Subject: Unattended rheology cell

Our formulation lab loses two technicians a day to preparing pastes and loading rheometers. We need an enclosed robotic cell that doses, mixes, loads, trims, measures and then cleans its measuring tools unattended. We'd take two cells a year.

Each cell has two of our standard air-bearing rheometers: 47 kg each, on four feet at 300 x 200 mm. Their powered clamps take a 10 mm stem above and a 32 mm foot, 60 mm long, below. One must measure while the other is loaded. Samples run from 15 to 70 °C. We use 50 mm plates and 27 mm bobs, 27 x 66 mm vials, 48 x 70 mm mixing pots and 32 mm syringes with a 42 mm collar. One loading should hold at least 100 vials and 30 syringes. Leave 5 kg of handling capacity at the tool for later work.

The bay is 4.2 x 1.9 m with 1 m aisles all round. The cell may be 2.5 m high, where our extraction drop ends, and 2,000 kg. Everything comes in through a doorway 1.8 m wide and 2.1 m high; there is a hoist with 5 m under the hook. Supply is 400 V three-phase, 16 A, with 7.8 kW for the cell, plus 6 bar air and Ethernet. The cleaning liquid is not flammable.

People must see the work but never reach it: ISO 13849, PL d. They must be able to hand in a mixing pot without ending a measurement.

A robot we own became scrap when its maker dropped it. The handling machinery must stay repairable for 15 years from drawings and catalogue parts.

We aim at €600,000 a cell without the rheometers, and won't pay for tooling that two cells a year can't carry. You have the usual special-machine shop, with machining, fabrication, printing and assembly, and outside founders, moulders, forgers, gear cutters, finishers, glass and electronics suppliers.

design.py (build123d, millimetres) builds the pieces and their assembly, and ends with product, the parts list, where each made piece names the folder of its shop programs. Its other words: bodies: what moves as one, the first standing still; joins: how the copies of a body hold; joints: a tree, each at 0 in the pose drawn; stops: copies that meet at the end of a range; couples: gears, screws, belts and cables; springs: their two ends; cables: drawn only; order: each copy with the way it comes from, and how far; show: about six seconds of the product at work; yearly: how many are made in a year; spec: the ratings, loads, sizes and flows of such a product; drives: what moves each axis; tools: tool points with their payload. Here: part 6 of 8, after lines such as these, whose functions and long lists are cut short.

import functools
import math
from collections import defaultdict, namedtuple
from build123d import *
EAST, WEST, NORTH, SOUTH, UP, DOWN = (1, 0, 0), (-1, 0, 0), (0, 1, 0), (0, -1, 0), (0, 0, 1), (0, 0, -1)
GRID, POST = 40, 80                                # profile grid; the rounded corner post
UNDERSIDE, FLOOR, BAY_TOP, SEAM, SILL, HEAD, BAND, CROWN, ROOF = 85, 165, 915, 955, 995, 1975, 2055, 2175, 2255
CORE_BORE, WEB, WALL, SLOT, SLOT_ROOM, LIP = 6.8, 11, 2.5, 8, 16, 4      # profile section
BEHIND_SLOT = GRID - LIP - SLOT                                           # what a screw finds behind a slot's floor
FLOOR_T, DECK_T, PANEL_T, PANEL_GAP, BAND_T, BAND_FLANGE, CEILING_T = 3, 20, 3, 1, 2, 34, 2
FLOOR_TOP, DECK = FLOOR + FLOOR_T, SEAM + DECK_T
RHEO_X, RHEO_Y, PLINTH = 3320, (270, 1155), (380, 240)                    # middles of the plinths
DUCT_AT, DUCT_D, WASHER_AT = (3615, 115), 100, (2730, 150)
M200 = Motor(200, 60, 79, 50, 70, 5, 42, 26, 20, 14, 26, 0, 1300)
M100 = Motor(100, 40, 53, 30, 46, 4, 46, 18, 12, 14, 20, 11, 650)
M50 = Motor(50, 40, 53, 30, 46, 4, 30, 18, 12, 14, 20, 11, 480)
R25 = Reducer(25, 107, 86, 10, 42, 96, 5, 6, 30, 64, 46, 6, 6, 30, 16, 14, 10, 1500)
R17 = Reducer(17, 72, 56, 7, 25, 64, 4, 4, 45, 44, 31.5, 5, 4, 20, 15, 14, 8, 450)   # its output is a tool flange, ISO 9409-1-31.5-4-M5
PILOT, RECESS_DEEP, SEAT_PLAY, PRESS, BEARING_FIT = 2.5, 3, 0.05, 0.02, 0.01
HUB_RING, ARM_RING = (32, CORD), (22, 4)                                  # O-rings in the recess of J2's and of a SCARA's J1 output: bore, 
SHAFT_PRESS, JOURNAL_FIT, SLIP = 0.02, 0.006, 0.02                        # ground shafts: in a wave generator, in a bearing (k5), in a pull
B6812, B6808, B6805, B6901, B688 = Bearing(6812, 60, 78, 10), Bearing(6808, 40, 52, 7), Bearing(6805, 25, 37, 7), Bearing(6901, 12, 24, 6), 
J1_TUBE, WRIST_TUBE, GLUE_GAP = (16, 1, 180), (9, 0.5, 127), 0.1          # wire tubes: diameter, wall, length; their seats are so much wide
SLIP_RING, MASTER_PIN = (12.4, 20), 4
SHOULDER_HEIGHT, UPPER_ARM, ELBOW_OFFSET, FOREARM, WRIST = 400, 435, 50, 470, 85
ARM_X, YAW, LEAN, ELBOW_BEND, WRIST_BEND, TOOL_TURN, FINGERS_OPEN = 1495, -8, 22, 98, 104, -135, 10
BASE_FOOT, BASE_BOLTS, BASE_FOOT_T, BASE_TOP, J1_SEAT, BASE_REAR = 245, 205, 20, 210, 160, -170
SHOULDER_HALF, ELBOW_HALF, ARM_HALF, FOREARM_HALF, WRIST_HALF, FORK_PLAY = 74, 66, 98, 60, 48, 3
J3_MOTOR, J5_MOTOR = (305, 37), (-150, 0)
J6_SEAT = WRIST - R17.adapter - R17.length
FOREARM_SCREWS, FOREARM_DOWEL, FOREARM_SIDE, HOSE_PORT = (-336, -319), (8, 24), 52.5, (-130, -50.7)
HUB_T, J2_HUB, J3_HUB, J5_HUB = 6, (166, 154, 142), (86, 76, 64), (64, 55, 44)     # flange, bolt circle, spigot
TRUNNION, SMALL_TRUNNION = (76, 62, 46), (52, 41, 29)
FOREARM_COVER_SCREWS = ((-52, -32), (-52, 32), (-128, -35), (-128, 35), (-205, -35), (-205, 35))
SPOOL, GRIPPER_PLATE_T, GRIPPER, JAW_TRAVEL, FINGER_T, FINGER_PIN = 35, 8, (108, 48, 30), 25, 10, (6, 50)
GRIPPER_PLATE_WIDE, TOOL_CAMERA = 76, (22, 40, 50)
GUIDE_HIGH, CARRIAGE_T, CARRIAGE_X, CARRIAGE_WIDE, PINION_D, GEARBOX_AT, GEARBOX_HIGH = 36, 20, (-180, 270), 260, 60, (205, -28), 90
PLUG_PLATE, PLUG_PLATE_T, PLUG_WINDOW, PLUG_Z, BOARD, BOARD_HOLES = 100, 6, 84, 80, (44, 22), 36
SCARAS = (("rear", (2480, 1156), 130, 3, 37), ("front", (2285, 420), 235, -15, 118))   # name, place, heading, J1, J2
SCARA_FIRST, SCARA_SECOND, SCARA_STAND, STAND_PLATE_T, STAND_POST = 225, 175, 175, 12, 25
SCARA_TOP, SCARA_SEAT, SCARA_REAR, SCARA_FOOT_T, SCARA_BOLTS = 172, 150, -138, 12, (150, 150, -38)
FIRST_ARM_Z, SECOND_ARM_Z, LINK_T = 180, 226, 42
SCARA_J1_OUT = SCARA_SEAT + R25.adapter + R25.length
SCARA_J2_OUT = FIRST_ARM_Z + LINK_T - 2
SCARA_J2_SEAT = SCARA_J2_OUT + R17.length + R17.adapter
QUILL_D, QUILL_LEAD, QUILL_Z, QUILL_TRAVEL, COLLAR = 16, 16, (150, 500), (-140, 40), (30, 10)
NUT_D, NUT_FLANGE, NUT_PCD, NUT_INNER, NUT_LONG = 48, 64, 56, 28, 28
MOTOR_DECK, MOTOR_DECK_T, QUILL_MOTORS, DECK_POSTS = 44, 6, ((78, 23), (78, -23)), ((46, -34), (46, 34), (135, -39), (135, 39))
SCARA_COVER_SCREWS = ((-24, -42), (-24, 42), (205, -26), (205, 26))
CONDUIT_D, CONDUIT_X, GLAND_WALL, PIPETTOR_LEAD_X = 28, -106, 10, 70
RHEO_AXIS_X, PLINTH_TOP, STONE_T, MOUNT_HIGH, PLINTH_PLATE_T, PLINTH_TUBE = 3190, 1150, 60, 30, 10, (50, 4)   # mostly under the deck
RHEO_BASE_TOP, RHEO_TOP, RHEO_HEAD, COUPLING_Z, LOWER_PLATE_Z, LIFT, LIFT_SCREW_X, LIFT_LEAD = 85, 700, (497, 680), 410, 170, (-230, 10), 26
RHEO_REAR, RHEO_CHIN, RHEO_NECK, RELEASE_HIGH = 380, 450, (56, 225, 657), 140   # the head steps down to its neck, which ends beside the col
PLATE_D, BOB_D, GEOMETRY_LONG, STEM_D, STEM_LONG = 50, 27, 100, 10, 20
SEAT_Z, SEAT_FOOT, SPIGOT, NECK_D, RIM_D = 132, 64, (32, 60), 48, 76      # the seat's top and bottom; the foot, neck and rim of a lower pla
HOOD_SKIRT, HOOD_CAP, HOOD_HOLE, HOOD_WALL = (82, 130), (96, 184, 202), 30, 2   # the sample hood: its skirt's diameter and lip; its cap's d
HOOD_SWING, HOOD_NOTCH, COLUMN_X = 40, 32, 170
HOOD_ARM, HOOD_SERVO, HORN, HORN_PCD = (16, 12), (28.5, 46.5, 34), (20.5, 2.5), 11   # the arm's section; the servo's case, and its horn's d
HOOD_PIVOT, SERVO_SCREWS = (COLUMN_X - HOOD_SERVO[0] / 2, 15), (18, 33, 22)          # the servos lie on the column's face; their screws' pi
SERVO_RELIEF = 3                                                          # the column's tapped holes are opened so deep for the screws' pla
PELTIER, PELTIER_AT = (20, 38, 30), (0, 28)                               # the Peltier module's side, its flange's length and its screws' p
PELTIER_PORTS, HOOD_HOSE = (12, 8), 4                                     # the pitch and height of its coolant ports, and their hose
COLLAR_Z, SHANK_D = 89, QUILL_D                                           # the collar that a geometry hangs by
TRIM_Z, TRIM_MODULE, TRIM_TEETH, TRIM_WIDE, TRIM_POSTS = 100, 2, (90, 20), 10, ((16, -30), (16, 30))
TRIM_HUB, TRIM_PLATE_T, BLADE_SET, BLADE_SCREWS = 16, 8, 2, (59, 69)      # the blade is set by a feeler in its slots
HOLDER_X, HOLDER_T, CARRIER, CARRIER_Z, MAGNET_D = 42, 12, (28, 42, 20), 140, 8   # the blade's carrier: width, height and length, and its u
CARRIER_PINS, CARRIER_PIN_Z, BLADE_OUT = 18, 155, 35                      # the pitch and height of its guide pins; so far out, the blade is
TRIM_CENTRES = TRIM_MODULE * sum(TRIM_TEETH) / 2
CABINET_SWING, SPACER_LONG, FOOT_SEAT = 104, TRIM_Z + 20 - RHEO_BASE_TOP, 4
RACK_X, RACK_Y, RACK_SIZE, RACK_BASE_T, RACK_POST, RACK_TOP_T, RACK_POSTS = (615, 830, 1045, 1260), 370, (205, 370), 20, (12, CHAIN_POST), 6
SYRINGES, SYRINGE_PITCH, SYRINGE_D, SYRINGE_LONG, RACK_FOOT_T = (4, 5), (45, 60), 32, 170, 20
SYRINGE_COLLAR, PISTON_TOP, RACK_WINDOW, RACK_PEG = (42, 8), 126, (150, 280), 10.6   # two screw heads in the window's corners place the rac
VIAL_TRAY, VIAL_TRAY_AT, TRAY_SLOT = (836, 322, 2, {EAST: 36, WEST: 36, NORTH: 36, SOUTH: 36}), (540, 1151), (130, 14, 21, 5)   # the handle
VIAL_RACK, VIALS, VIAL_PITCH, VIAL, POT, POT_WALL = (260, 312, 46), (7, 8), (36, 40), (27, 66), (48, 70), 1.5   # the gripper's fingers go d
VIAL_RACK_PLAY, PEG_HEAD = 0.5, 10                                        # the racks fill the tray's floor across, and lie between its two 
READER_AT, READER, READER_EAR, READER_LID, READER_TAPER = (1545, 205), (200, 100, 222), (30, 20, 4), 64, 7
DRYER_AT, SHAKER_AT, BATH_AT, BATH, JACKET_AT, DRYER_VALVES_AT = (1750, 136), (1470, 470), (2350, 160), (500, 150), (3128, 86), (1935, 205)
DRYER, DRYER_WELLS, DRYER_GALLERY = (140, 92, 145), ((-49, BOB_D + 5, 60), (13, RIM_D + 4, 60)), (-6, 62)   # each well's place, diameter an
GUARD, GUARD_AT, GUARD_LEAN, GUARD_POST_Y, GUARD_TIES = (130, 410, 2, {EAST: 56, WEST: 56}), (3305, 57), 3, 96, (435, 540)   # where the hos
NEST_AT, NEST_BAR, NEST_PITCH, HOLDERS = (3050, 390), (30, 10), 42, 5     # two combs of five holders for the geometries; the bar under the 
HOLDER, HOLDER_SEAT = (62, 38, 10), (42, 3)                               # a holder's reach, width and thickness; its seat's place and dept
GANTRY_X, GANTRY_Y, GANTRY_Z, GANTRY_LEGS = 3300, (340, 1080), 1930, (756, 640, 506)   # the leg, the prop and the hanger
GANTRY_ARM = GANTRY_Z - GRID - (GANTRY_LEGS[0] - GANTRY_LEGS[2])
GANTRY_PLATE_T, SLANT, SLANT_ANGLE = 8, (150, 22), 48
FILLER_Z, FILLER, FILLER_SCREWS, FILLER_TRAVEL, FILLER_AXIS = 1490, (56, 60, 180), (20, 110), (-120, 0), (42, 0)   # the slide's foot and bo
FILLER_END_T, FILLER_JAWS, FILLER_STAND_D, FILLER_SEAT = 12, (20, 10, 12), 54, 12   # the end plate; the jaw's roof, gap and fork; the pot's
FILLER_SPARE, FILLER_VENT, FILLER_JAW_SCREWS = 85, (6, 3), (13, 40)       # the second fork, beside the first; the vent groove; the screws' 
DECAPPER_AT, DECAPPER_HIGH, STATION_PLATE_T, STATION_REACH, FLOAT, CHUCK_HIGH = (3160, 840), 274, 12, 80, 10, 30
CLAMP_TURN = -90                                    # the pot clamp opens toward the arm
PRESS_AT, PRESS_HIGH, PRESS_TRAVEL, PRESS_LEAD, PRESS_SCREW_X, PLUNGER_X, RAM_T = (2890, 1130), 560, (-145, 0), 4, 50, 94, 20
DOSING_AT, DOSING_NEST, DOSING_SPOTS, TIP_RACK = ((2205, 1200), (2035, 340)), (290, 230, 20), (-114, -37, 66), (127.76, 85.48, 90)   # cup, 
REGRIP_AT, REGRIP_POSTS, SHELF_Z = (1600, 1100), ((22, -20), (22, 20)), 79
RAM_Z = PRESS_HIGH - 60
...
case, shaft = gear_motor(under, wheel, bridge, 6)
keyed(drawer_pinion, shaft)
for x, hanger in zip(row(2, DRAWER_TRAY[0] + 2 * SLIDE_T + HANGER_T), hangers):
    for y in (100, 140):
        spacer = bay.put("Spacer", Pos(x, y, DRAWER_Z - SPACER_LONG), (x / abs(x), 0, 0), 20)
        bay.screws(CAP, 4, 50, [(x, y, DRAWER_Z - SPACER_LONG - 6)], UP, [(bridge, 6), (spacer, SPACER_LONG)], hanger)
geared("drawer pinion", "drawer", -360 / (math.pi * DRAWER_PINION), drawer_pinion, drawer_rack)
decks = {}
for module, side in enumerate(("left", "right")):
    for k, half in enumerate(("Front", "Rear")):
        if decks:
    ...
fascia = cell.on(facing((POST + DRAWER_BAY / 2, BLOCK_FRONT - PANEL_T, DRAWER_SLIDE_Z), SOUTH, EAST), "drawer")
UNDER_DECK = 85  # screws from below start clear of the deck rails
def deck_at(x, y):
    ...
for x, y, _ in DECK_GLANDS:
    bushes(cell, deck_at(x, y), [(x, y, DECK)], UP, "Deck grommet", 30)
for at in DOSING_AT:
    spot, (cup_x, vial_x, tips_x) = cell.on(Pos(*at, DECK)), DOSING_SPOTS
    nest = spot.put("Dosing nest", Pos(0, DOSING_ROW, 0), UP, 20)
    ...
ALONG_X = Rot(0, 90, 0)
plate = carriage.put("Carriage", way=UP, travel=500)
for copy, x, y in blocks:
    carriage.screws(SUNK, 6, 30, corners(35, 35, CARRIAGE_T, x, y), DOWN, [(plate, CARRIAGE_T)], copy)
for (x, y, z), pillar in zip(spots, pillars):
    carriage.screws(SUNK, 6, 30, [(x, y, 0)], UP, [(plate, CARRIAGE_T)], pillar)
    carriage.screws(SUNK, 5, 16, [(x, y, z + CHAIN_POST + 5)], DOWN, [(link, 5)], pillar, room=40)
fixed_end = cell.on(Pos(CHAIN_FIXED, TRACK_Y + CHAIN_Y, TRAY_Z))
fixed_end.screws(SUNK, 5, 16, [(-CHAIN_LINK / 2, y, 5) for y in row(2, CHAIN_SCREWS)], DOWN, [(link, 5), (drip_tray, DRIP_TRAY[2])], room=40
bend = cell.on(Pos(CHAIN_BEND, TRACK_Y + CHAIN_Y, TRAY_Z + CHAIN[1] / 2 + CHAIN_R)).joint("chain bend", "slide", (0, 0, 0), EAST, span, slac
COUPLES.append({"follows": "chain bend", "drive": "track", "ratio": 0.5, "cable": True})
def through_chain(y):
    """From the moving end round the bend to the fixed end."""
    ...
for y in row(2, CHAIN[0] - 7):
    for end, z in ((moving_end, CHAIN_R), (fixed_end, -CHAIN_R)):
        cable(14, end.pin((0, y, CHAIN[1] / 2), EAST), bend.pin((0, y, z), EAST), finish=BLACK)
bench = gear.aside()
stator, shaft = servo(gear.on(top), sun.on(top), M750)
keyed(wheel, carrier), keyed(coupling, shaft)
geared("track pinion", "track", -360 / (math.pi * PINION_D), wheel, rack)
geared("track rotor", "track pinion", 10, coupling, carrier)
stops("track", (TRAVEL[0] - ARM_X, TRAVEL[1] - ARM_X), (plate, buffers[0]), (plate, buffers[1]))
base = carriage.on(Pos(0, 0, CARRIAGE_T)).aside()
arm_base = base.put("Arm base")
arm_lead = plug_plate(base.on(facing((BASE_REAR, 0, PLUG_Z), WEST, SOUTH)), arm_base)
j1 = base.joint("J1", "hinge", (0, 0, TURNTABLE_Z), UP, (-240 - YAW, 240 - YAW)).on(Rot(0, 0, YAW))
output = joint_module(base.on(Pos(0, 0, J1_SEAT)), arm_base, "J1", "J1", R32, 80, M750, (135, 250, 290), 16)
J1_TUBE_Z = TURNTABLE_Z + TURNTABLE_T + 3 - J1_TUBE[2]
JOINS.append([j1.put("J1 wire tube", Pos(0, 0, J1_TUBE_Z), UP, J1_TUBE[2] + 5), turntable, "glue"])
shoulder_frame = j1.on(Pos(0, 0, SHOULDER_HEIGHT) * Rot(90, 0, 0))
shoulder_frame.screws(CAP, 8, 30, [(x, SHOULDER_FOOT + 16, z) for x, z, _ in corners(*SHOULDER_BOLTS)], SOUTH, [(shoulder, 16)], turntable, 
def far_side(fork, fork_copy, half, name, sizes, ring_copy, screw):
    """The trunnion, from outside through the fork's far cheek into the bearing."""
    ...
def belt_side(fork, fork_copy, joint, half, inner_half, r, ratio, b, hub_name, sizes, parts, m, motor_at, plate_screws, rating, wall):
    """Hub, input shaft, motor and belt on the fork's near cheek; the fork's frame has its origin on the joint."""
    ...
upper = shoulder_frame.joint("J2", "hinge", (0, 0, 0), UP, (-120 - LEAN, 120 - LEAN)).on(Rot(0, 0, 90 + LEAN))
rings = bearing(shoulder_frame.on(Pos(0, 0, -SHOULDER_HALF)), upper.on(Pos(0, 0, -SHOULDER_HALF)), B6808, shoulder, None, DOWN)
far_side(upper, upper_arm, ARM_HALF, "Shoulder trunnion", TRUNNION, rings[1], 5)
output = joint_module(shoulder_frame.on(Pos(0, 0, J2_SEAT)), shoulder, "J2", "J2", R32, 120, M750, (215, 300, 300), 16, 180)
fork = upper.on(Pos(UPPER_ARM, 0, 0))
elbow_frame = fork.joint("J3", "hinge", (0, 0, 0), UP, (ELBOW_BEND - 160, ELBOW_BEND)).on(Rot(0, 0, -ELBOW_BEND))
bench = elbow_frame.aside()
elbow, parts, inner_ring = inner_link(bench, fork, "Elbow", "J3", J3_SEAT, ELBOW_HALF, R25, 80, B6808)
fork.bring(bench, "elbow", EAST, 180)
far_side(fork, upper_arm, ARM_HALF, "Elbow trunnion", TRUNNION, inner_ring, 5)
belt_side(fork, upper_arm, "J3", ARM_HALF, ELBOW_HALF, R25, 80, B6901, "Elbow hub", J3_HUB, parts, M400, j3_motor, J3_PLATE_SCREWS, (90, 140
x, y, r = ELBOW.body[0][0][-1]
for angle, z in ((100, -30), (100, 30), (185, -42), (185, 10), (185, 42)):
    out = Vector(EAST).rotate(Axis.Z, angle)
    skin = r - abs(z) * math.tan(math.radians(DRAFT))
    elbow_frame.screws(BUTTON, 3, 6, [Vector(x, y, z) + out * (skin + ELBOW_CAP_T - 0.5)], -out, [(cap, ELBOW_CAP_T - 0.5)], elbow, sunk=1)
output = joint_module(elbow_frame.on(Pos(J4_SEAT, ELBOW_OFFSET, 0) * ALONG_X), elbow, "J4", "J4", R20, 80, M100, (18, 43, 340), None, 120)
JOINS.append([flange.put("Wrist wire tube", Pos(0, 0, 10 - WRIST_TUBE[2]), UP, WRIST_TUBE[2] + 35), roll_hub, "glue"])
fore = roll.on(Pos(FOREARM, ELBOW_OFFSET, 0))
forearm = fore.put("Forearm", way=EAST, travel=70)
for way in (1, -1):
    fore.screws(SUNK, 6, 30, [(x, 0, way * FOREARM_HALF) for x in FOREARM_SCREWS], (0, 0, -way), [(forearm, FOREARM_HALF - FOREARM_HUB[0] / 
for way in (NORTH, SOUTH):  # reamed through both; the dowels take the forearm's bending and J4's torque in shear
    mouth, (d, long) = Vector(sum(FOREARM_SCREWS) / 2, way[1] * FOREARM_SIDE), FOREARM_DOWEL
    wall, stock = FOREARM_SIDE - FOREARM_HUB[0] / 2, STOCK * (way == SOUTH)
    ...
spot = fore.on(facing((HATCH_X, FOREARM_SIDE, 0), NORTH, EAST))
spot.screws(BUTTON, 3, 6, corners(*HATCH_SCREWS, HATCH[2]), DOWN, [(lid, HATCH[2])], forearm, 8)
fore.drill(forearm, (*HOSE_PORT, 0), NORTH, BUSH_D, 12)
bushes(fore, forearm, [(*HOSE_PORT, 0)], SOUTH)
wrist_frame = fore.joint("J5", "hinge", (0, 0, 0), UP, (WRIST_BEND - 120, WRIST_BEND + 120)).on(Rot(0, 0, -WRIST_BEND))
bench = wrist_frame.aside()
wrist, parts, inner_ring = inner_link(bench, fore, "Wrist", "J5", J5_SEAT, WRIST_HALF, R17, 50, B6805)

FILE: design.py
tool = wrist_frame.joint("J6", "hinge", (WRIST, 0, 0), EAST, (-360 - TOOL_TURN, 360 - TOOL_TURN)).on(Pos(WRIST, 0, 0) * ALONG_X * Rot(0, 0, TOOL_TURN))
capsule = Pos(-41, 0, 0) * ALONG_X
bench.drill(wrist, (-43, 0, 0), EAST, SLIP_RING[0] + GLUE_GAP, 24)
ring_case, ring_rotor = bench.step([bench.place("Slip ring case", capsule), bench.on(body="J6").place("Slip ring rotor", capsule)], WEST, 36)
JOINS.append([ring_case, wrist, "glue"])
guide = bench.put("Hose guide", way=(-0.8, 0.6, 0), travel=20)
out = Vector(-0.8, 0.6, 0)
bench.screws(CAP, 4, 16, [out * 51 + Vector(0, 0, z) for z in (-17, 17)], -out, [(guide, 9), (None, -1.5)], wrist, sunk=7.5)
fore.bring(bench, "wrist", EAST, 130)
bushes(fore, far_side(fore, forearm, FOREARM_HALF, "Wrist trunnion", SMALL_TRUNNION, inner_ring, 4), [(0, 0, -FOREARM_HALF - HUB_T)], DOWN)
belt_side(fore, forearm, "J5", FOREARM_HALF, WRIST_HALF, R17, 50, B688, "Wrist hub", J5_HUB, parts, M100, J5_MOTOR, J5_PLATE_SCREWS, (16, 34, 450), 8)
mastering_holes(fore, forearm, (-32, 0, -FOREARM_HALF), UP, FOREARM_HALF - WRIST_HALF - FORK_PLAY, wrist_frame, wrist, (-32, 0, -WRIST_HALF))
output = joint_module(wrist_frame.on(Pos(J6_SEAT, 0, 0) * ALONG_X), wrist, "J6", "J6", R17, 50, M50, (6, 18, 700), None, 100, TOOL_TURN)
# J4 is mastered with a level on the forearm's machined cheek, J6 on the gripper's dowelled plate, and a SCARA with its pipettor in two holes of its nest.
for side in (Location(), FLIP):
    cover_on(fore.on(side * Pos(0, 0, FOREARM_HALF)), "Forearm belt cover", FOREARM_COVER_SCREWS, BELT_COVER, forearm, 9)

# gripper
spool = tool.put("Tool spool", way=UP, travel=20)
output_screws(tool, R17, spool, SPOOL, output, CAP, 12)
dowel = (R17.out_pcd / 2, 0, 0)
tool.drill(output, dowel, DOWN, 5.02, 6, through=False)
tool.drill(spool, dowel, UP, 5 - PRESS, SPOOL)
JOINS.append([tool.put("Dowel pin", Pos(dowel[0], 0, -5), UP, 45), spool, "press"])
tube = tool.put("Wrist wire tube", Pos(0, 0, 26 - WRIST_TUBE[2]), UP, WRIST_TUBE[2] + 15)
JOINS.extend([tube, seat, "glue"] for seat in (spool, ring_rotor))
hand = tool.on(Pos(0, 0, SPOOL) * Rot(0, 0, 90)).aside()
gripper_plate, gripper_body = build_gripper(hand, "finger", FINGERS_OPEN)
eye = hand.on(Pos(GRIPPER[0] / 2, 0, GRIPPER_PLATE_T))
eye.screws(CAP, 4, 25, [(TOOL_CAMERA[0] - 5, y, 10) for y in row(2, 24)], WEST, [(eye.put("Tool camera", way=EAST, travel=20), TOOL_CAMERA[0] - 5)], gripper_body, sunk=5)
cable(3, eye.pin((TOOL_CAMERA[0] / 2, 0, 0), DOWN), eye.pin((0, 0, -GRIPPER_PLATE_T - 8), WEST), eye.pin((-12, 0, -GRIPPER_PLATE_T), UP), eye.pin((-12, 0, 0), UP))
tool.bring(hand, "gripper", UP, 20)
gripper_screws(Mount(hand.at, "J6", tool.steps), gripper_plate, spool)
TOOLS.append({"on": spool, "at": tool.point((0, 0, 110)), "payload_kg": 6})  # 7 kg at the flange, less the gripper

dowels = [(0, y, CARRIAGE_T) for y in row(2, BASE_FOOT - 25)]
for spot in dowels:
    carriage.drill(plate, spot, DOWN, 5 - PRESS, CARRIAGE_T)
    carriage.drill(arm_base, spot, UP, 5.1, 14, through=False)
JOINS.extend([pin, plate, "press"] for pin in carriage.put_all("Dowel pin", [(x, y, z - 18) for x, y, z in dowels], UP, 25))
carriage.bring(base, "arm", UP, 500)
for x, room, then in zip(row(2, BASE_BOLTS), (60, 180), ((-450, 0, 600), None)):
    carriage.on(Pos(x, 0, CARRIAGE_T)).screws(CAP, 8, 40, [(0, y, BASE_FOOT_T) for y in row(2, BASE_BOLTS)], DOWN, [(arm_base, BASE_FOOT_T)], plate, CARRIAGE_T, sunk=3, room=room, then=then)

# Two looms, for power and for brakes and encoders: up through J1's wire tube, out of the far trunnions and under their covers; one goes on through J4's wire tube.
for d, side, start in ((7.5, 1, base.pin((BASE_REAR + 8, 0, PLUG_Z + PLUG_AT), EAST)), (5, -1, base.pin((BASE_REAR + 20, -9, PLUG_Z + BOARD_AT), EAST))):
    s = side * (6.5 - d / 2)  # they lie side by side
    in_shoulder, in_upper_arm, in_elbow = j1.pin((0, s, 250), UP), upper.pin((182, s, -84), UP), elbow_frame.pin((0, s, -50), UP)  # where a motor's lead branches off
    cable(d, start, base.pin((-90, s, 55), (1, 0, -1)), base.pin((-32, s, 20), EAST), base.pin((0, s, J1_TUBE_Z), UP), in_shoulder)
    cable(d, in_shoulder, shoulder_frame.pin((s, -90, -59), NORTH), shoulder_frame.pin((s, -22, -61), NORTH), upper.pin((0, s, -90), DOWN), upper.pin((40, s, -111), EAST), upper.pin((150, s, -111), EAST), in_upper_arm)
    cable(min(d, 6), in_upper_arm, upper.pin((245, 18 + s, -58), (1, 0.3, 0)), upper.pin((J3_MOTOR[0], J3_MOTOR[1] + s, -88), DOWN), upper.pin((345, 26 + s, -113), (1, -0.3, 0)), upper.pin((400, 10 + s, -113), (1, -0.3, 0)), upper.pin((UPPER_ARM, s, -85), UP), in_elbow)
    cable(d, start, base.pin((-38 - 3 * side, 3 * s, 90 + 20 * side), EAST))
    cable(min(d, 6), in_shoulder, shoulder_frame.pin((s, -40, 20 * side - 25), NORTH))
    cable(5, in_upper_arm, upper.pin((225, 15 + s, -45), (1, 0.3, 0.6)), upper.pin((J3_MOTOR[0] - 30, J3_MOTOR[1], 25 * side), EAST))
    cable(4, in_elbow, elbow_frame.pin((-8, 14 + s, -34), NORTH), elbow_frame.pin((24 + 10 * side, ELBOW_OFFSET, -19), UP))
in_forearm = fore.pin((-240, 0, -8), EAST)
cable(6, elbow_frame.pin((0, 0, -50), UP), elbow_frame.pin((-34, 30, -14), (0, 1, 0.6)), elbow_frame.pin((-4, ELBOW_OFFSET, 0), EAST), fore.pin((-330, 0, 0), EAST), in_forearm)
cable(4, in_forearm, fore.pin((-200, 0, -52), DOWN), fore.pin((-165, 0, -71), EAST), fore.pin((-12, 0, -72), EAST), fore.pin((1, 0, -59), UP), wrist_frame.pin((0, 0, -20), UP))
cable(4, in_forearm, fore.pin((J5_MOTOR[0] - 20, 0, 10), EAST))
# The gripper's lead: out of the forearm in a hose with slack for J5, round the hose guide, through the slip ring, and through J6's wire tube into the gripper's base.
hose_start, hose_end = fore.pin((*HOSE_PORT, 0), SOUTH), wrist_frame.pin((-50, 30, 0), (-0.5, -0.9, 0))
cable(4, in_forearm, fore.pin((-185, -28, -25), EAST), fore.pin((-145, -28, -14), (1, 0, 1)), hose_start)
cable(14, hose_start, fore.pin((-88, -90, 38), EAST), fore.pin((22, -66, 72), (0.5, 1, 0)), wrist_frame.pin((16, 64, 14), (-1, 0, -0.6)), wrist_frame.pin((-14, 57, 0), (-1, -0.25, 0)), hose_end)
cable(3, hose_end, wrist_frame.pin((-60, 10, 0), SOUTH), wrist_frame.pin((-50, 0, 0), EAST), wrist_frame.pin((-41, 0, 0), EAST))
cable(4, tool.pin((0, 0, -10 - WRIST), UP), hand.pin((0, 0, GRIPPER_PLATE_T), UP))
# Through the energy chain: the arm's lead, and the track motor's own, which has its plugs on the motor.
for d, y, start in ((20, -6, [arm_lead, carriage.pin((-280, 125, 175), (0, 1, 1))]),
                    (9, 13, [carriage.pin((GEARBOX_AT[0], GEARBOX_AT[1] + 39, 150), NORTH), carriage.pin((130, 120, 140), WEST), carriage.pin((-190, 130, 140), WEST), carriage.pin((-240, 165, 185), (0, 1, 2))])):
    cable(d, *start, *through_chain(y), fixed_end.pin((-170, y + 20, 55), (-1, 1, 0)), fixed_end.pin((-220 - y, 85, -40), DOWN), cell.pin((1420, 1030 - y, 240), EAST), cell.pin((1560 + 3 * y, 1087, 230), NORTH))

# ---------------------------------------------------------------- the SCARA robots

def build_scara(title, where, heading, first_angle, second_angle):
    j1_name, j2_name, j3_name, j4_name = (f"{title} scara J{k}" for k in (1, 2, 3, 4))
    stand = cell.on(Pos(*where, DECK) * Rot(0, 0, heading))
    bolts = [(x, y) for x, y, _ in corners(*SCARA_BOLTS[:2], x=SCARA_BOLTS[2])]
    posts = stand.put_all("Stand post", [(*at, 0) for at in bolts], UP, 20)
    for at, copy in zip(bolts, posts):
        stand.screws(CAP, 8, 40, [(*at, -DECK_T)], UP, [(deck_at(*where), DECK_T)], copy, room=UNDER_DECK)
    slab = stand.on(Pos(0, 0, SCARA_STAND - STAND_PLATE_T)).aside()
    table = slab.put("Stand plate")
    valves = valve_terminal(slab.on(Pos(SCARA_BOLTS[2] + 40, 0, 0) * Rot(0, 180, 0)), table, STAND_PLATE_T)  # for the tip ejector
    stand.bring(slab, f"{title} stand plate", UP, 100)
    base = stand.on(Pos(0, 0, SCARA_STAND)).aside()
    housing = base.put("Scara base")
    lead = plug_plate(base.on(facing((SCARA_REAR, 0, PLUG_Z), WEST, SOUTH)), housing)
    JOINS.append([base.put("Conduit gland", Pos(CONDUIT_X, 0, SCARA_TOP), UP, 20), housing, "snap"])
    first = base.joint(j1_name, "hinge", (0, 0, SCARA_J1_OUT), UP, (-132 - first_angle, 132 - first_angle)).on(Rot(0, 0, first_angle))
    output = joint_module(base.on(Pos(0, 0, SCARA_SEAT)), housing, j1_name, j1_name, R25, 50, M200, (23, 70, 720), 16, 130, first_angle)
    output_ring(first.on(Pos(0, 0, SCARA_J1_OUT)), *ARM_RING)
    first_arm = first.put("Scara first arm", Pos(0, 0, FIRST_ARM_Z), UP, 40)
    oil_plug(first, first_arm, FIRST_ARM_Z + LINK_T, SCARA_J1_OUT)
    output_screws(first.on(Pos(0, 0, SCARA_J1_OUT)), R25, first_arm, FIRST_ARM_Z + LINK_T - SCARA_J1_OUT, output)

    second = first.joint(j2_name, "hinge", (SCARA_FIRST, 0, SCARA_J2_OUT), UP, (-141 - second_angle, 141 - second_angle)).on(Pos(SCARA_FIRST, 0, 0) * Rot(0, 0, second_angle))
    head, top = second.aside(), SECOND_ARM_Z + LINK_T
    second_arm = head.put("Scara second arm", Pos(0, 0, SECOND_ARM_Z))
    output = joint_module(head.on(Pos(0, 0, SCARA_J2_SEAT) * FLIP), second_arm, j1_name, j2_name, R17, 50, M100, (11.5, 34, 720), 15, 130, second_angle)
    axis = head.on(Pos(SCARA_SECOND, 0, 0))
    spline = axis.joint(j4_name, "hinge", (0, 0, top), UP, (-360, 360))
    quill = spline.joint(j3_name, "slide", (0, 0, top), UP, QUILL_TRAVEL)
    ball = axis.joint(f"{title} ball nut", "hinge", (0, 0, top), UP)
    seat, deck_z = Pos(0, 0, top), top + MOTOR_DECK
    case, spline_nut = axis.step([axis.place("Nut housing", seat), spline.place("Spline nut", seat)], UP, 50)
    axis.screws(SUNK, 3, 12, circle_of(NUT_PCD, 4, top + 6), DOWN, [(case, 6)], second_arm)
    big_wheel = spline.put("Spline nut pulley", Pos(0, 0, top + 10), UP, 20)
    pillars = head.put_all("Motor deck post", [(x, y, top) for x, y in DECK_POSTS], UP, 20)
    for (x, y), copy in zip(DECK_POSTS, pillars):
        head.screws(CAP, 4, 50, [(x, y, SECOND_ARM_Z + 5)], UP, [(second_arm, LINK_T - 5)], copy, sunk=5)
    bench = head.aside()
    deck = bench.put("Motor deck", Pos(0, 0, deck_z))
    upside = Pos(SCARA_SECOND, 0, deck_z + MOTOR_DECK_T + 6) * FLIP
    case, ball_nut = bench.step([bench.place("Nut housing", upside), bench.on(body=ball.body).place("Ball nut", upside)], UP, 50)
    bench.screws(SUNK, 3, 12, [(SCARA_SECOND + x, y, z) for x, y, z in circle_of(NUT_PCD, 4, deck_z + MOTOR_DECK_T + 6)], DOWN, [(case, 6)], deck, MOTOR_DECK_T)
    nut_wheel = bench.on(body=ball.body).put("Ball nut pulley", upside * Pos(0, 0, 18), DOWN, 20)
    keyed(big_wheel, spline_nut), keyed(nut_wheel, ball_nut)
    belts, motors = [], []
    for job, (x, y), z, wheel, leader in (("Lift", QUILL_MOTORS[0], top + 26, nut_wheel, ball.body), ("Turn", QUILL_MOTORS[1], top + 10, big_wheel, j4_name)):
        spot = bench.on(Pos(x, y, 0))
        rotor = spot.joint(f"{title} {job.lower()} rotor", "hinge", (0, 0, top), UP)
        down = Pos(0, 0, deck_z + MOTOR_DECK_T) * FLIP
        stator, shaft = servo(spot.on(down), rotor.on(down), M100, travel=50)
        spot.on(down).screws(CAP, M100.screw, 16, circle_of(M100.pcd, 4, -4), UP, [(stator, 4), (None, MOTOR_DECK_T)])
        small_wheel = rotor.put("Motor pulley" if job == "Lift" else "Turn motor pulley", Pos(0, 0, z), DOWN, 25)
        keyed(small_wheel, shaft)
        belts.append(spot.place(f"{job} belt", Pos(0, 0, z) * Rot(0, 0, math.degrees(math.atan2(-y, SCARA_SECOND - x)))))
        COUPLES.append({"follows": rotor.body, "drive": leader, "between": [small_wheel, wheel], "belt": belts[-1]})
        motors.append((stator, shaft))
    head.bring(bench, f"{title} motor deck", UP, 40)
    for (x, y), copy in zip(DECK_POSTS, pillars):
        head.screws(CAP, 4, 16, [(x, y, deck_z + MOTOR_DECK_T)], DOWN, [(deck, MOTOR_DECK_T)], copy)
    head.steps.append({"put": belts, "in_place": "wound"})
    lid = cover_on(head.on(seat), "Scara cover", SCARA_COVER_SCREWS, SCARA_HOOD_HIGH, second_arm)
    JOINS.append([head.put("Conduit gland", Pos(0, 0, top + SCARA_HOOD_HIGH), UP, 20), lid, "snap"])
    bushes(head, lid, [(PIPETTOR_LEAD_X, 0, top + SCARA_HOOD_HIGH)], UP)
    shaft = quill.put("Quill", way=UP, travel=260)
    high = quill.put("Quill collar", Pos(0, 0, deck_z + MOTOR_DECK_T + 6 + NUT_LONG - QUILL_TRAVEL[0]), UP, 30)
    low = quill.put("Quill collar", Pos(0, 0, top - NUT_LONG - QUILL_TRAVEL[1] - 10), DOWN, 60)
    pipettor = quill.put("Pipettor", Pos(0, 0, QUILL_Z[0]), DOWN, 20)
    JOINS.extend([copy, shaft, "clamp"] for copy in (high, low, pipettor))
    stops(j3_name, QUILL_TRAVEL, (high, ball_nut), (low, spline_nut))
    geared(ball.body, j3_name, -360 / QUILL_LEAD, ball_nut, shaft)
    drive(j3_name, *motors[0], 110, 330, 1100, **{"with": j4_name})
    drive(j4_name, *motors[1], 0.8, 2.4, 2600)
    TOOLS.append({"on": shaft, "at": quill.point((0, 0, QUILL_Z[0])), "payload_kg": 2.5})  # 3 kg, less the pipettor
    second.bring(head, f"{title} scara head", UP, 30)
    output_screws(first.on(Pos(SCARA_FIRST, 0, SCARA_J2_OUT) * FLIP), R17, first_arm, 8, output, CAP)
    stand.bring(base, f"{title} scara", UP, 400)
    for at, copy in zip(bolts, posts):
        stand.screws(CAP, 8, 40, [(*at, SCARA_STAND + SCARA_FOOT_T)], DOWN, [(housing, SCARA_FOOT_T), (table, STAND_PLATE_T)], copy, sunk=3)
    crest = top + SCARA_HOOD_HIGH + 85
    cable(CONDUIT_D, base.pin((CONDUIT_X, 0, SCARA_TOP + 6), UP), base.pin((CONDUIT_X, 0, 330), UP), first.pin((70, 0, crest), EAST), second.pin((0, 0, top + SCARA_HOOD_HIGH + 6), DOWN))
    cable(6, second.pin((0, 0, top + SCARA_HOOD_HIGH - 8), DOWN), second.pin((35, 0, top + 105), EAST), second.pin((PIPETTOR_LEAD_X, 0, top + SCARA_HOOD_HIGH), UP), second.pin((125, 0, QUILL_Z[1] + 80), EAST), quill.pin((0, 0, QUILL_Z[1]), DOWN), quill.pin((0, 0, QUILL_Z[0]), DOWN), finish="#5aa37a plastic")
    for d, y, inside, z in ((8, 5, 8, PLUG_AT), (5, -9, 20, BOARD_AT)):  # power from the socket, and the encoders from the board
        start = base.pin((SCARA_REAR + inside, y, PLUG_Z + z), EAST)
        cable(d, start, base.pin((CONDUIT_X + 14, y, 125), UP), base.pin((CONDUIT_X, y / 2, SCARA_TOP), UP))
        cable(d - 1, start, base.pin((-30, 0, 90 + z), EAST))
    for x, y in (*QUILL_MOTORS, (0, 0)):
        cable(4, second.pin((0, y / 5, top + SCARA_HOOD_HIGH - 8), DOWN), second.pin((x - 18, y, top + 100), EAST) if x else second.pin((0, 0, SCARA_J2_SEAT + 80), DOWN))
    supply, valve_lead, outlets = valves
    for k, (d, start, finish) in enumerate(((6, outlets[0], AIR), (6, outlets[2], AIR), (4, valve_lead, "black rubber"))):  # round to the robot's plug, which passes air as well
        loop = [stand.pin((85, 23 - 46 * k, 110 - 14 * k), DOWN), stand.pin((20, 12 - 24 * k, 50 + 10 * k), WEST)] * (k < 2)
        cable(d, start, *loop, stand.pin((-140, 20 - 20 * k, 90), WEST), stand.pin((SCARA_REAR - 52, 20 - 20 * k, SCARA_STAND + PLUG_Z - 25), UP), finish=finish)
    return lead, supply


def scara_over(k, x, y):
    """The two turns that put a SCARA's quill over that spot of its dosing nest."""
    title, where, heading, first_angle, second_angle = SCARAS[k]
    reach = Vector(*DOSING_AT[k]) + Vector(x, y) - Vector(*where)
    second = math.acos((reach.length ** 2 - SCARA_FIRST ** 2 - SCARA_SECOND ** 2) / (2 * SCARA_FIRST * SCARA_SECOND))
    first = math.atan2(reach.Y, reach.X) % math.tau - math.atan2(SCARA_SECOND * math.sin(second), SCARA_FIRST + SCARA_SECOND * math.cos(second))
    return {f"{title} scara J1": round(math.degrees(first) - heading - first_angle, 1), f"{title} scara J2": round(math.degrees(second) - second_angle, 1)}


scara_plugs, scara_air = zip(*(build_scara(*scara) for scara in SCARAS))


# ---------------------------------------------------------------- rheometers with their trim tools

def build_rheometer(title, stand, stone, foot):
    cell.bring(stand, f"{title} plinth", UP, 1100)
    plinth = cell.on(stand.at)
    for x in (3160, 3480):
        plinth.screws(CAP, 8, 30, [(x - RHEO_X, y, PLINTH_PLATE_T) for y in row(2, 60)], DOWN, [(foot, PLINTH_PLATE_T), (bases[1]["floor"], FLOOR_T)], bases[1]["bearers"][x], HALF)
    body = cell.on(Pos(RHEO_AXIS_X, stand.point((0, 0, 0))[1], PLINTH_TOP)).aside()
    halves = {name: body.joint(f"{title} hood {name}", "hinge", (HOOD_PIVOT[0], side * HOOD_PIVOT[1], HOOD_CAP[2]), (0, 0, -side), (0, HOOD_SWING)) for name, side in (("left", 1), ("right", -1))}
    hood_open = {half.body: HOOD_SWING for half in halves.values()}
    head = body.joint(f"{title} lift", "slide", (0, 0, 0), UP, LIFT, after=hood_open)
    screw = body.joint(f"{title} lift screw", "hinge", (LIFT_SCREW_X, 0, 0), UP)
    spindle = head.joint(f"{title} spindle", "hinge", (0, 0, COUPLING_Z), UP)
    parts = {name: mount.place(name) for mount, names in ((body, ("Rheometer base", "Rheometer column", "Peltier seat")), (screw, ("Lift screw",)), (spindle, ("Rheometer spindle",)),
                                                         (head, ("Rheometer head", "Rheometer bezel", "Rheometer display", "Measuring motor"))) for name in names}
    collets = [body.place("Seat collet", Pos(0, 0, SEAT_Z)), spindle.place("Spindle collet", Pos(0, 0, COUPLING_Z) * FLIP)]
    body.step([*parts.values(), *collets])
    geared(screw.body, head.body, -360 / LIFT_LEAD, parts["Lift screw"], parts["Rheometer head"])
    stops(head.body, LIFT, *[(parts["Rheometer head"], parts["Rheometer column"])] * 2)
    drive(head.body, parts["Rheometer base"], parts["Lift screw"], 600, 900, 20)
    drive(spindle.body, parts["Measuring motor"], parts["Rheometer spindle"], 0.2, 0.23, 18000, False)
    ring_body = body.joint(f"{title} trim", "hinge", (0, 0, TRIM_Z), UP, after=hood_open).on(Rot(0, 0, 180))
    rings = bearing(ring_body.on(Pos(0, 0, TRIM_Z)), body.on(Pos(0, 0, TRIM_Z)), B6812, None, parts["Peltier seat"], UP, 50)
    tool, face, pin_z = ring_body.aside(), HOLDER_X + HOLDER_T, CARRIER_PIN_Z
    wheel = tool.put("Trim ring", Pos(0, 0, TRIM_Z))
    holder = tool.put("Blade holder", facing((HOLDER_X, 0, TRIM_Z + TRIM_HUB + HOLDER_HIGH / 2), EAST), UP, 20)
    tool.screws(SUNK, 4, 30, [(HOLDER_X + HOLDER_T / 2, y, TRIM_Z) for y in row(2, 14)], UP, [(wheel, TRIM_HUB)], holder)
    tool.drill(holder, (face, 0, pin_z), WEST, MAGNET_D + GLUE_GAP, HOLDER_T)
    magnet = tool.put("Magnet", facing((HOLDER_X, 0, pin_z), EAST), EAST, 15)
    pins = tool.step([tool.place("Dowel pin", facing((HOLDER_X, y, pin_z), EAST)) for y in row(2, CARRIER_PINS)], EAST, 15)
    JOINS.extend([[magnet, holder, "glue"], *([pin, holder, "press"] for pin in pins)])
    ring_body.bring(tool, f"{title} trim ring", UP, 50)
    knife = ring_body.joint(f"{title} blade", "slide", (face, 0, pin_z), EAST, (0, BLADE_OUT), comes_out=True).aside()
    carrier = knife.put("Blade carrier", facing((face, 0, CARRIER_Z + CARRIER[1] / 2), EAST))
    knife.put("Trim blade", facing((BLADE_X, BLADE_Y, BLADE_Z), SOUTH, EAST), NORTH, 20)
    knife.screws(BUTTON, 3, 6, [(x, BLADE_Y, BLADE_Z) for x in BLADE_SCREWS], SOUTH, [(None, BLADE[2])], carrier)
    for y in row(2, CARRIER_PINS):
        tool.drill(holder, (face, y, pin_z), WEST, 5 - PRESS, HOLDER_T)
        knife.drill(carrier, (face, y, pin_z), EAST, 5.1, CARRIER[2])
    JOINTS[-1]["holds_by"] = [magnet, carrier]
    STOPS.append({"joint": knife.body, "at": 0, "between": [carrier, holder]})
    JOINS.append([body.put("Lower plate", Pos(0, 0, SEAT_Z), UP, 105), collets[0], "clamp"])
    ring_body.bring(knife, f"{title} blade", EAST, BLADE_OUT)
    at = body.on(Pos(TRIM_CENTRES, 0, 0))
    pillars = at.put_all("Spacer", [(x, y, RHEO_BASE_TOP) for x, y in TRIM_POSTS], UP, 20)
    face = RHEO_BASE_TOP + SPACER_LONG + TRIM_PLATE_T
    bench = at.on(Pos(0, 0, face) * FLIP).aside()
    rotor = bench.joint(f"{title} trim pinion", "hinge", (0, 0, 0), DOWN).on(Rot(0, 0, -180 / TRIM_TEETH[1]))
    plate = bench.put("Trim motor plate")
    motor, shaft = bench.step([bench.place("Stepper"), rotor.place("Stepper rotor")], DOWN, 30)
    bench.screws(SUNK, 3, 12, corners(31, 31, TRIM_PLATE_T), DOWN, [(plate, TRIM_PLATE_T)], motor)  # NEMA 17
    pinion = rotor.put("Trim pinion", Pos(0, 0, face - TRIM_Z) * FLIP, UP, 30)
    set_screw(rotor.on(Pos(0, 0, face - TRIM_Z - 14.5)), pinion, 12.5, 2)
    body.bring(bench, f"{title} trim motor", UP, 100)
    for (x, y), pillar in zip(TRIM_POSTS, pillars):
        at.screws(CAP, 4, 50, [(x, y, face)], DOWN, [(plate, TRIM_PLATE_T), (pillar, SPACER_LONG)], parts["Rheometer base"])
    servo_z, wide = HOOD_CAP[2] + HORN[1], HOOD_SERVO[0]
    for (name, half), side in zip(halves.items(), (1, -1)):
        bench = body.on(Pos(HOOD_PIVOT[0], side * HOOD_PIVOT[1], servo_z) * Rot(0, 0, 90 - 90 * side)).aside()
        case, horn = bench.step([bench.place("Hood servo"), bench.on(body=half.body).place("Hood servo horn")])
        leaf = Mount(body.at, half.body, bench.steps)
        shell = leaf.put(f"Sample hood {name}", way=DOWN, travel=20)
        bench.on(body=half.body).screws(SUNK, 3, 16, circle_of(HORN_PCD, 2, -HORN[1] - HOOD_ARM[1], 0), UP, [(shell, HOOD_ARM[1])], horn)
        window = leaf.on(Pos(PELTIER_AT[0], side * PELTIER_AT[1], HOOD_CAP[2]))
        window.screws(CAP, 4, 25, [(x, 0, 3) for x in row(2, PELTIER[2])], DOWN, [(window.put("Peltier module", way=UP, travel=25), 3), (shell, HOOD_CAP[2] - HOOD_CAP[1])])
        body.bring(bench, f"{title} hood {name}", (0, side, 0), 200)
        spots = [(COLUMN_X - wide, side * y, servo_z + SERVO_SCREWS[2]) for y in row(2, *SERVO_SCREWS[:2])]
        body.screws(CAP, 4, 50, spots, EAST, [(case, wide), (parts["Rheometer column"], SERVO_RELIEF)], parts["Rheometer column"], 190 - COLUMN_X - SERVO_RELIEF)
        drive(half.body, case, horn, 1, 1.5, 90, False)
        tail = body.pin((COLUMN_X, side * 72, 190), EAST)
        cable(3, body.pin((HOOD_PIVOT[0], side * 50, servo_z + 6), (0, side, 0)), tail)
        cable(3, window.pin((PELTIER[0] / 2, 0, 10), EAST), *(leaf.pin((x, side * 27, HOOD_CAP[2] + 2), EAST) for x in (42, 105)), body.pin((132, side * 66, 192), (1, side, 0)), tail)
        for y in row(2, PELTIER_PORTS[0]):  # coolant, out and back, from the rheometer's ports for a hood
            cable(HOOD_HOSE, window.pin((PELTIER[0] / 2, side * y, PELTIER_PORTS[1]), EAST), body.pin((COLUMN_X, side * 76, HOOD_CAP[2] + PELTIER_PORTS[1] - y / 2), EAST), finish=COOLANT)
    measuring, _ = collared(spindle.on(Pos(0, 0, COUPLING_Z - GEOMETRY_LONG)), "Measuring plate", DOWN, 25)
    JOINS.extend([[rings[0], wheel, "press"], [measuring, collets[1], "clamp"]])
    COUPLES.append({"follows": rotor.body, "drive": ring_body.body, "ratio": -TRIM_TEETH[0] / TRIM_TEETH[1], "between": [pinion, wheel]})
    drive(ring_body.body, motor, shaft, 1.5, 2, 90, False)
    cell.bring(body, f"{title} rheometer", UP, 800)
    rests(parts["Rheometer base"], stone)
    return body, head.pin((0, 0, RHEO_HEAD[1] + RELEASE_HIGH), UP)


rheometers, release_ports = zip(*(build_rheometer(title, *plinth) for title, plinth in zip(("front", "rear"), stones)))

# ---------------------------------------------------------------- racks and stations

def on_deck(name, at, spots, d=6, way=UP, parts=()):
    """A piece that stands on the deck, screwed from below; parts: the rest of its unit."""
    spot, length = cell.on(Pos(*at, DECK)), {5: 30, 6: 35}[d]
    copy, *_ = spot.step([spot.place(part) for part in (name, *parts)], way, 45)
    spot.screws(CAP, d, length, [(x, y, -DECK_T) for x, y in spots], UP, [(deck_at(*at), DECK_T)], copy, room=length + GRID + 3)
    return copy


def pair(dx, dy=0):
    return (-dx / 2, -dy / 2), (dx / 2, dy / 2)


def syringes(mount, spots, holder):
    """Syringes that hang by their collars."""
    hung = [[mount.place(name, Pos(*spot)) for name in ("Syringe collar", "Syringe", "Piston")] for spot in spots]
    mount.step([copy for parts in hung for copy in parts], UP, SYRINGE_LONG + 10)
    for collar, *_ in hung:
        rests(collar, holder)


for k, x in enumerate(RACK_X):
    spot = cell.on(Pos(x, RACK_Y, DECK))
    seat = spot.put("Rack seat", way=UP, travel=20)
    spot.screws(CAP, 6, 35, [(x, y, RACK_FOOT_T) for x, y in pair(*(side - RACK_PEG for side in RACK_WINDOW))], DOWN, [(seat, RACK_FOOT_T)], decks[0, 0], DECK_T)
    frame = spot.on(Pos(0, 0, RACK_FOOT_T)).aside()
    low, top_z = frame.put("Rack base"), RACK_BASE_T + RACK_POST[1]
    uprights = frame.put_all("Rack post", corners(*RACK_POSTS, RACK_BASE_T), UP, 20)
    high = frame.put("Rack top", Pos(0, 0, top_z), UP, 20)
    for (px, py, _), upright in zip(corners(*RACK_POSTS), uprights):
        frame.screws(SUNK, 6, 30, [(px, py, 0)], UP, [(low, RACK_BASE_T)], upright)
        frame.screws(SUNK, 5, 16, [(px, py, top_z + RACK_TOP_T)], DOWN, [(high, RACK_TOP_T)], upright)
    if k < 2:
        syringes(frame, [(sx, sy, top_z + RACK_TOP_T) for sx, sy in SYRINGE_SPOTS], high)
    spot.bring(frame, f"syringe rack {k + 1}", UP, 300)
    rests(low, seat)

spot = cell.on(Pos(*VIAL_TRAY_AT, DECK))
spot.screws(CAP, 6, 16, [(x, 0, 0) for x in TRAY_PEGS], DOWN, [], decks[0, 1], DECK_T)
tray = spot.aside()
pan = tray.put("Vial tray")
for x, contents, spots in zip(row(3, VIAL_RACK[0] + VIAL_RACK_PLAY), (("Vial", "Vial cap"), ("Small pot",), ("Small pot",)), (VIAL_SPOTS, VIAL_SPOTS, VIAL_SPOTS[:2 * VIALS[1]])):  # the third has room for used ones
    holder = rests(tray.put("Vial rack", Pos(x, 0, VIAL_TRAY[2]), UP, 40), pan)
    level = tray.on(Pos(x, 0, VIAL_TRAY[2] + VIAL_RACK[2] - NEST_DEEP))
    held = [[level.place(thing, Pos(*place, 0)) for thing in contents] for place in spots]
    level.step([copy for these in held for copy in these], UP, 60)
    for these in held:
        rests(these[0], holder)
spot.bring(tray, "vial tray", UP, 100)
rests(pan, decks[0, 1])

on_deck("Barcode reader", (READER_AT[0] - 40, READER_AT[1] - 8), pair(30), d=5)
spot = cell.on(Pos(*READER_AT, DECK))
shade = spot.put("Reader hood", way=UP, travel=130)
spot.screws(BUTTON, 5, 12, [(x, 0, READER_EAR[2]) for x in row(2, READER[0] + 14)], DOWN, [(shade, READER_EAR[2])], deck_at(*READER_AT))

dryer = cell.on(Pos(*DRYER_AT, DECK)).aside()
dryer_block, (gallery_y, gallery_z), face = dryer.put("Dryer block"), DRYER_GALLERY, -DRYER[0] / 2
dryer.drill(dryer_block, (face, gallery_y, gallery_z), EAST, TAP_DRILL[8], DRYER_WELLS[-1][0] - face + 6, 8, PORT_THREAD + 2, through=False)
for x, _, deep in DRYER_WELLS:
    dryer.drill(dryer_block, (x, gallery_y, DRYER[2] - deep), DOWN, CLEARANCE[4], DRYER[2] - deep - gallery_z, through=False)
heater = dryer.on(facing((face, gallery_y, gallery_z), WEST))
heater.put("Air heater", way=UP, travel=14)
cell.bring(dryer, "dryer", UP, 200)
cell.on(dryer.at).screws(CAP, 6, 35, [(x, y, -DECK_T) for x, y in pair(110, -50)], UP, [(deck_at(*DRYER_AT), DECK_T)], dryer_block, room=35 + GRID + 3)
dryer_air, dryer_valves_lead, dryer_outlets = valve_terminal(cell.on(Pos(*DRYER_VALVES_AT, DECK) * Rot(0, 0, 90)), deck_at(*DRYER_VALVES_AT))
on_deck("Shaker", SHAKER_AT, pair(140, 80))
on_deck("Ultrasonic bath", BATH_AT, pair(BATH[0] - 30, 60), way=[(0, 0, 5), (0, -300, 0)])

# The guard leans on its post, and keeps splashes from the hoses that run down behind it.
post_x, post_y, (wide, high, t, _) = GUARD_AT[0] - GUARD[0] / 2 + GUARD[2], GUARD_POST_Y, GUARD
upright = bar(cell, "Gantry prop", (post_x + HALF, post_y, DECK), UP, EAST, UP, 20)
cell.screws(CAP, 8, 40, [(post_x + HALF, post_y, SEAM)], UP, [(decks[1, 0], DECK_T)], upright, room=UNDER_DECK)
guard = cell.put("Splash guard", Pos(*GUARD_AT, DECK + high / 2 + 6) * Rot(-GUARD_LEAN, 0, 0) * facing((0, 0, 0), NORTH, EAST), UP, 700)
cell.screws(BUTTON, 5, 12, [(post_x - t, post_y, DECK + z) for z in (high - 140, high - 20)], EAST, [(guard, t)], upright)

for k, middle in enumerate(row(2, HOLDERS * NEST_PITCH, NEST_AT[1])):
    spot, seat_z = cell.on(Pos(NEST_AT[0], middle, DECK)), RACK_POST[1] + NEST_BAR[1]
    uprights = spot.put_all("Rack post", [(0, y, 0) for y in row(2, 2 * NEST_PITCH)], UP, 20)
    comb = spot.put("Geometry comb", Pos(0, 0, seat_z), UP, 20)
    for y, upright in zip(row(2, 2 * NEST_PITCH), uprights):
        spot.screws(SUNK, 6, 30, [(0, y, -DECK_T)], UP, [(decks[1, 0], DECK_T)], upright, room=UNDER_DECK)
        spot.screws(CAP, 5, 30, [(0, y, seat_z + HOLDER[2])], DOWN, [(comb, NEST_BAR[1] + HOLDER[2])], upright)
    for n, y in enumerate(row(HOLDERS, NEST_PITCH), k):
        place = spot.on(Pos(-HOLDER_SEAT[0], y, seat_z + HOLDER[2] - HOLDER_SEAT[1] - COLLAR_Z))
        rests(collared(place, ("Measuring bob", "Measuring plate")[n % 2], [(0, 0, HOLDER_SEAT[1] + 2), (-60, 0, 0)], None)[1], comb)

# The arm draws a syringe from its rack by the collar and hangs it in this fork; it then takes the barrel from the side, below the fork, and slides it out.
spot = cell.on(Pos(*REGRIP_AT, DECK) * Rot(0, 0, 180) * Pos(-PLUNGER_X, 0, 0))
uprights = spot.put_all("Rack post", [(x, y, 0) for x, y in REGRIP_POSTS], UP, 20)
fork = spot.put("Syringe fork", Pos(0, 0, RACK_POST[1]), UP, 20)
for (x, y), upright in zip(REGRIP_POSTS, uprights):
    spot.screws(SUNK, 6, 30, [(x, y, -DECK_T)], UP, [(deck_at(*REGRIP_AT), DECK_T)], upright, room=UNDER_DECK)
    spot.screws(CAP, 5, 30, [(x, y, RACK_POST[1] + RAM_T)], DOWN, [(fork, RAM_T)], upright)

washer = cell.on(Pos(*WASHER_AT, SEAM))
brush = washer.joint("brush", "hinge", (0, 0, 0), UP)
case, shaft = gear_motor(washer, brush, decks[1, 0], DECK_T, 100)
stem = brush.on(Pos(0, 0, DECK_T + 1))
spindle, (wide, long) = stem.put("Brush spindle", way=UP, travel=20), WASH_SPINDLE
stem.drill(spindle, (0, 0, 0), UP, 8 + SLIP, 16, through=False)
set_screw(stem.on(Pos(0, 0, 10)), spindle, wide / 2, 3)
stem.drill(spindle, (0, 0, long), DOWN, TAP_DRILL[8], long + 4 - WASH_PORTS[0], 8, PORT_THREAD + 2, through=False)
stem.drill(spindle, (wide / 2, 0, WASH_PORTS[0] - 2), WEST, CLEARANCE[4], wide)
bench = washer.on(Pos(0, 0, DECK_T)).aside()
wash_pot = bench.put("Wash pot")
JOINS.extend([bench.put(f"Input seal {wide}", Pos(0, 0, z), way, 25), wash_pot, "press"] for z, way in zip(WASH_SEALS_Z, (DOWN, UP)))
washer.bring(bench, "wash pot", UP, 50)
washer.screws(CAP, 5, 30, circle_of(sum(WASH_RADII), 2, start=30), UP, [(decks[1, 0], DECK_T)], wash_pot, room=30 + GRID + 3, then=(0, -280, 0))
wash_ports = []
for name, z in (*(("Hose barb", z) for z in WASH_PORTS), ("Level switch", WASH_LEVEL)):
    spot, wall = (WASH_FLAT, 0, DECK_T + z), WASH_FLAT - (WASH_RADII[0] if z > WASH_FLOOR else WASH_SEAL[0] / 2 - 1)
    washer.tap(wash_pot, spot, WEST, 8, min(wall, PORT_THREAD + 0.5), wall)
    washer.put(name, facing(spot, EAST), EAST, 20)
    wash_ports.append(washer.pin((WASH_FLAT + (12 if name == "Hose barb" else 20), 0, DECK_T + z), EAST))
stem.put("Wash brush", Pos(0, 0, long), UP, 120)
drive("brush", case, shaft, 3, 5, 720, False)

tall, short, hanger_y = GANTRY_LEGS
feet = [bar(cell, name, (GANTRY_X, y, DECK), UP, WEST, UP, 20) for name, y in (("Gantry leg", tall), ("Gantry prop", short))]
for y, foot in zip((tall, short), feet):
    cell.screws(CAP, 8, 40, [(GANTRY_X, y, SEAM)], UP, [(decks[1, 0], DECK_T)], foot, room=UNDER_DECK)
arm = bar(cell, "Gantry arm", (GANTRY_X, hanger_y - HALF, GANTRY_ARM + HALF), NORTH, WEST, WEST, 50)
end_screws(cell, [(GANTRY_X, short, GANTRY_ARM + GRID)], DOWN, arm, feet[1])
end_screws(cell, [(GANTRY_X, tall + HALF, GANTRY_ARM + HALF)], SOUTH, feet[0], arm)
hanger = bar(cell, "Gantry arm", (GANTRY_X, hanger_y, GANTRY_ARM + GRID), UP, WEST, UP, 20)
bracket(cell, (GANTRY_X, hanger_y + HALF, GANTRY_ARM + GRID), arm, NORTH, hanger, UP)
beam = bar(cell, "Gantry beam", (GANTRY_X, GANTRY_Y[0], GANTRY_Z + GRID), NORTH, WEST, UP, 20)
for y, under in ((tall, feet[0]), (hanger_y, hanger)):
    end_screws(cell, [(GANTRY_X, y, GANTRY_Z + 2 * GRID)], DOWN, beam, under, 2 * GRID)
return_y = GANTRY_Y[1] - HALF
turn_back = bar(cell, "Decapper column", (GANTRY_X - HALF, return_y, GANTRY_Z + GRID), WEST, SOUTH, UP, 20)
end_screws(cell, [(GANTRY_X + HALF, return_y, GANTRY_Z + GRID + z) for z in (-HALF, HALF)], WEST, beam, turn_back)
bracket(cell, (GANTRY_X, tall + HALF, GANTRY_Z), beam, NORTH, feet[0], DOWN)


def on_gantry(y, z):
    """A flat piece on the gantry's left face: its x toward the front, its y up."""
    return cell.on(facing((GANTRY_X - HALF, y, z), WEST, SOUTH))


def gantry_plate(spot, name, screws, at=Location()):
    """screws: (x, y, the profile behind)."""
    plate = spot.put(name, at, UP, 20)
    for x, y, host in screws:
        spot.screws(CAP, 6, 35, [(x, y, GANTRY_PLATE_T)], DOWN, [(plate, GANTRY_PLATE_T), (None, LIP + SLOT)], host, BEHIND_SLOT)


gantry_plate(on_gantry(tall + HALF, DECK + 2), "Gantry gusset", [(HALF, 60, feet[0]), (HALF, 340, feet[0]), (HALF, GUSSET_TOP[1] - 40, feet[0]), (HALF + tall - short, 40, feet[1])])
spot = on_gantry(hanger_y - 6, GANTRY_ARM + HALF)
slant = spot.on(Rot(0, 0, -SLANT_ANGLE))
gantry_plate(spot, "Slant guide", [(0, 0, arm)], Rot(0, 0, -SLANT_ANGLE) * Pos(SLANT[0] / 2 - 12, 0, 0))
collet_valves = [valve_terminal(on_gantry(GANTRY_Y[0] + 60, GANTRY_Z + GRID + HALF).on(Rot(0, 0, 90)), beam, BEHIND_SLOT),
                 valve_terminal(cell.on(Pos(GANTRY_X - 110, return_y, GANTRY_Z + 2 * GRID) * Rot(0, 0, -90)), turn_back, HALF)]

# The filler drives a syringe down onto a follower, which lies loose in a pot of paste.
filler = cell.on(Pos(GANTRY_X - HALF, short, FILLER_Z) * Rot(0, 0, 180)).aside()
stroke, jaw_z = filler.joint("syringe filler", "slide", (0, 0, 0), UP, FILLER_TRAVEL), -FILLER_END_T - sum(FILLER_JAWS)
cylinder, rods = filler.step([filler.place("Filler cylinder"), stroke.place("Filler rods")])
jaw = stroke.put("Filler jaw", Pos(0, 0, jaw_z), DOWN, 20)
stroke.screws(SUNK, 6, 50, [(FILLER_JAW_SCREWS[0], y, jaw_z) for y in row(2, FILLER_JAW_SCREWS[1])], UP, [(jaw, sum(FILLER_JAWS))], rods, FILLER_END_T)
cell.bring(filler, "filler", WEST, 30)
cell.on(filler.at).screws(SUNK, 6, 50, [(-GRID, 0, z) for z in FILLER_SCREWS], EAST, [(feet[1], GRID)], cylinder)
stops("syringe filler", FILLER_TRAVEL, (rods, cylinder), (rods, cylinder))
drive("syringe filler", cylinder, rods, 500, 600, 20)
under = filler.point((*FILLER_AXIS, 0))[:2]
stand = on_deck("Filler stand", under, pair(0, 36), way=[(0, 0, 20), (-100, 0, 0)])
pot = rests(cell.put("Pot", Pos(*under, DECK + FILLER_POT_Z), [(0, 0, 20), (-100, 0, 0)]), stand)
rests(cell.put("Follower", Pos(*under, DECK + FILLER_POT_Z + 2), UP, 75), pot)

duct = cell.put("Duct", Pos(*DUCT_AT, DECK), UP, 20)
for spot in circle_of(DUCT_D + 16, 3, 3, 90):
    cell.on(Pos(*DUCT_AT, DECK)).screws(CAP, 4, 12, [spot], DOWN, [(duct, 3)], decks[1, 0])
COLUMN_CORES = row(2, GRID, -GRID)


def station(at, name):
    """A column that faces the left end, built on the bench. Gives its frame and the column."""
    bench = cell.on(Pos(*at, DECK) * Rot(0, 0, 180)).aside()
    return bench, bar(bench, name, (-GRID, 0, 0), UP, NORTH)


def cap_screws(bench, column, plate, high):
    bench.screws(CAP, 8, 30, [(x, 0, high + STATION_PLATE_T) for x in COLUMN_CORES], DOWN, [(plate, STATION_PLATE_T)], column)


def stand_up(bench, column, name):
    cell.bring(bench, name, UP, 500)
    cell.on(bench.at).screws(CAP, 8, 40, [(x, 0, -DECK_T) for x in COLUMN_CORES], UP, [(decks[1, 1], DECK_T)], column, room=UNDER_DECK)


# The arm brings a pot in low between the open jaws and lifts its lid into the chuck; the jaws then hold it against 4.9 N m.
clamp = cell.on(Pos(DECAPPER_AT[0] - STATION_REACH, DECAPPER_AT[1], DECK) * Rot(0, 0, CLAMP_TURN)).aside()
plate, _ = build_gripper(clamp, "pot clamp")
cell.bring(clamp, "pot clamp", UP, 20)
gripper_screws(cell.on(clamp.at), plate, decks[1, 1])
decapper, column = station(DECAPPER_AT, "Decapper column")
plate = decapper.put("Decapper top", Pos(0, 0, DECAPPER_HIGH), UP, 20)
cap_screws(decapper, column, plate, DECAPPER_HIGH)
axis = decapper.on(Pos(STATION_REACH, 0, 0))
turning = axis.joint("decapper", "hinge", (0, 0, DECAPPER_HIGH), UP)
down = Pos(0, 0, DECAPPER_HIGH + STATION_PLATE_T) * FLIP
case, shaft = gear_motor(axis.on(down), turning.on(down), plate, STATION_PLATE_T)
tool = turning.on(Pos(0, 0, DECAPPER_HIGH - 84)).aside()
floating = tool.joint("decapper float", "slide", (0, 0, 0), UP, (0, FLOAT))
sleeve = tool.put("Float sleeve")
spring_z = FLOAT_STEM_Z + FLOAT_STEM[-1][1]
spring = tool.put("Float spring", Pos(0, 0, spring_z), DOWN, 70)
head = floating.on(Pos(0, 0, FLOAT_STEM_Z)).aside()
stem = head.put("Float stem")
chuck = head.put("Cap chuck", FLIP, DOWN, 20)
head.screws(CAP, 4, 16, circle_of(33, 3, 8), DOWN, [(stem, 8)], chuck)
tool.bring(head, "cap chuck", DOWN, 50)
pin = floating.put("Dowel pin", facing((-15, 0, FLOAT_PIN_Z), EAST), WEST, 35)
floating.drill(stem, (-10, 0, FLOAT_PIN_Z), EAST, 5 - PRESS, 20)
JOINS.append([pin, stem, "press"])
SPRINGS.append({"copy": spring, "from": ["decapper", tool.point((0, 0, spring_z + FLOAT_SPRING[-1]))], "to": ["decapper float", tool.point((0, 0, spring_z))]})
stops("decapper float", (0, FLOAT), (pin, sleeve), (pin, sleeve))
decapper.bring(tool, "decapper tool", DOWN, 25)
set_screw(turning.on(Pos(0, 0, DECAPPER_HIGH + STATION_PLATE_T - FLAT_FROM - 3)), sleeve, 15, 3)
drive("decapper", case, shaft, 3, 5, 720, False)
stand_up(decapper, column, "decapper")

press, column = station(PRESS_AT, "Press column")
ram = press.joint("syringe press", "slide", (0, 0, RAM_Z), UP, PRESS_TRAVEL)
axis, fork_top, block_z = press.on(Pos(PRESS_SCREW_X, 0, 0)), FORK_Z + RAM_T, RAM_Z + RAM_T / 2
screw = axis.joint("press screw", "hinge", (0, 0, RAM_Z), UP)
fork, shelf = (press.put("Syringe fork", Pos(0, 0, z), EAST, 20) for z in (FORK_Z, SHELF_Z))  # the second holds a lower plate under the syringe's nozzle
for z, copy in ((FORK_Z, fork), (SHELF_Z, shelf)):
    press.screws(SUNK, 8, 100, [(-2 * GRID, 0, z + RAM_T / 2)], EAST, [(column, 2 * GRID)], copy)
rests(press.put("Lower plate", Pos(PLUNGER_X, 0, SHELF_Z + RAM_T), UP, 70), shelf)
syringes(press, [(PLUNGER_X, 0, fork_top)], fork)
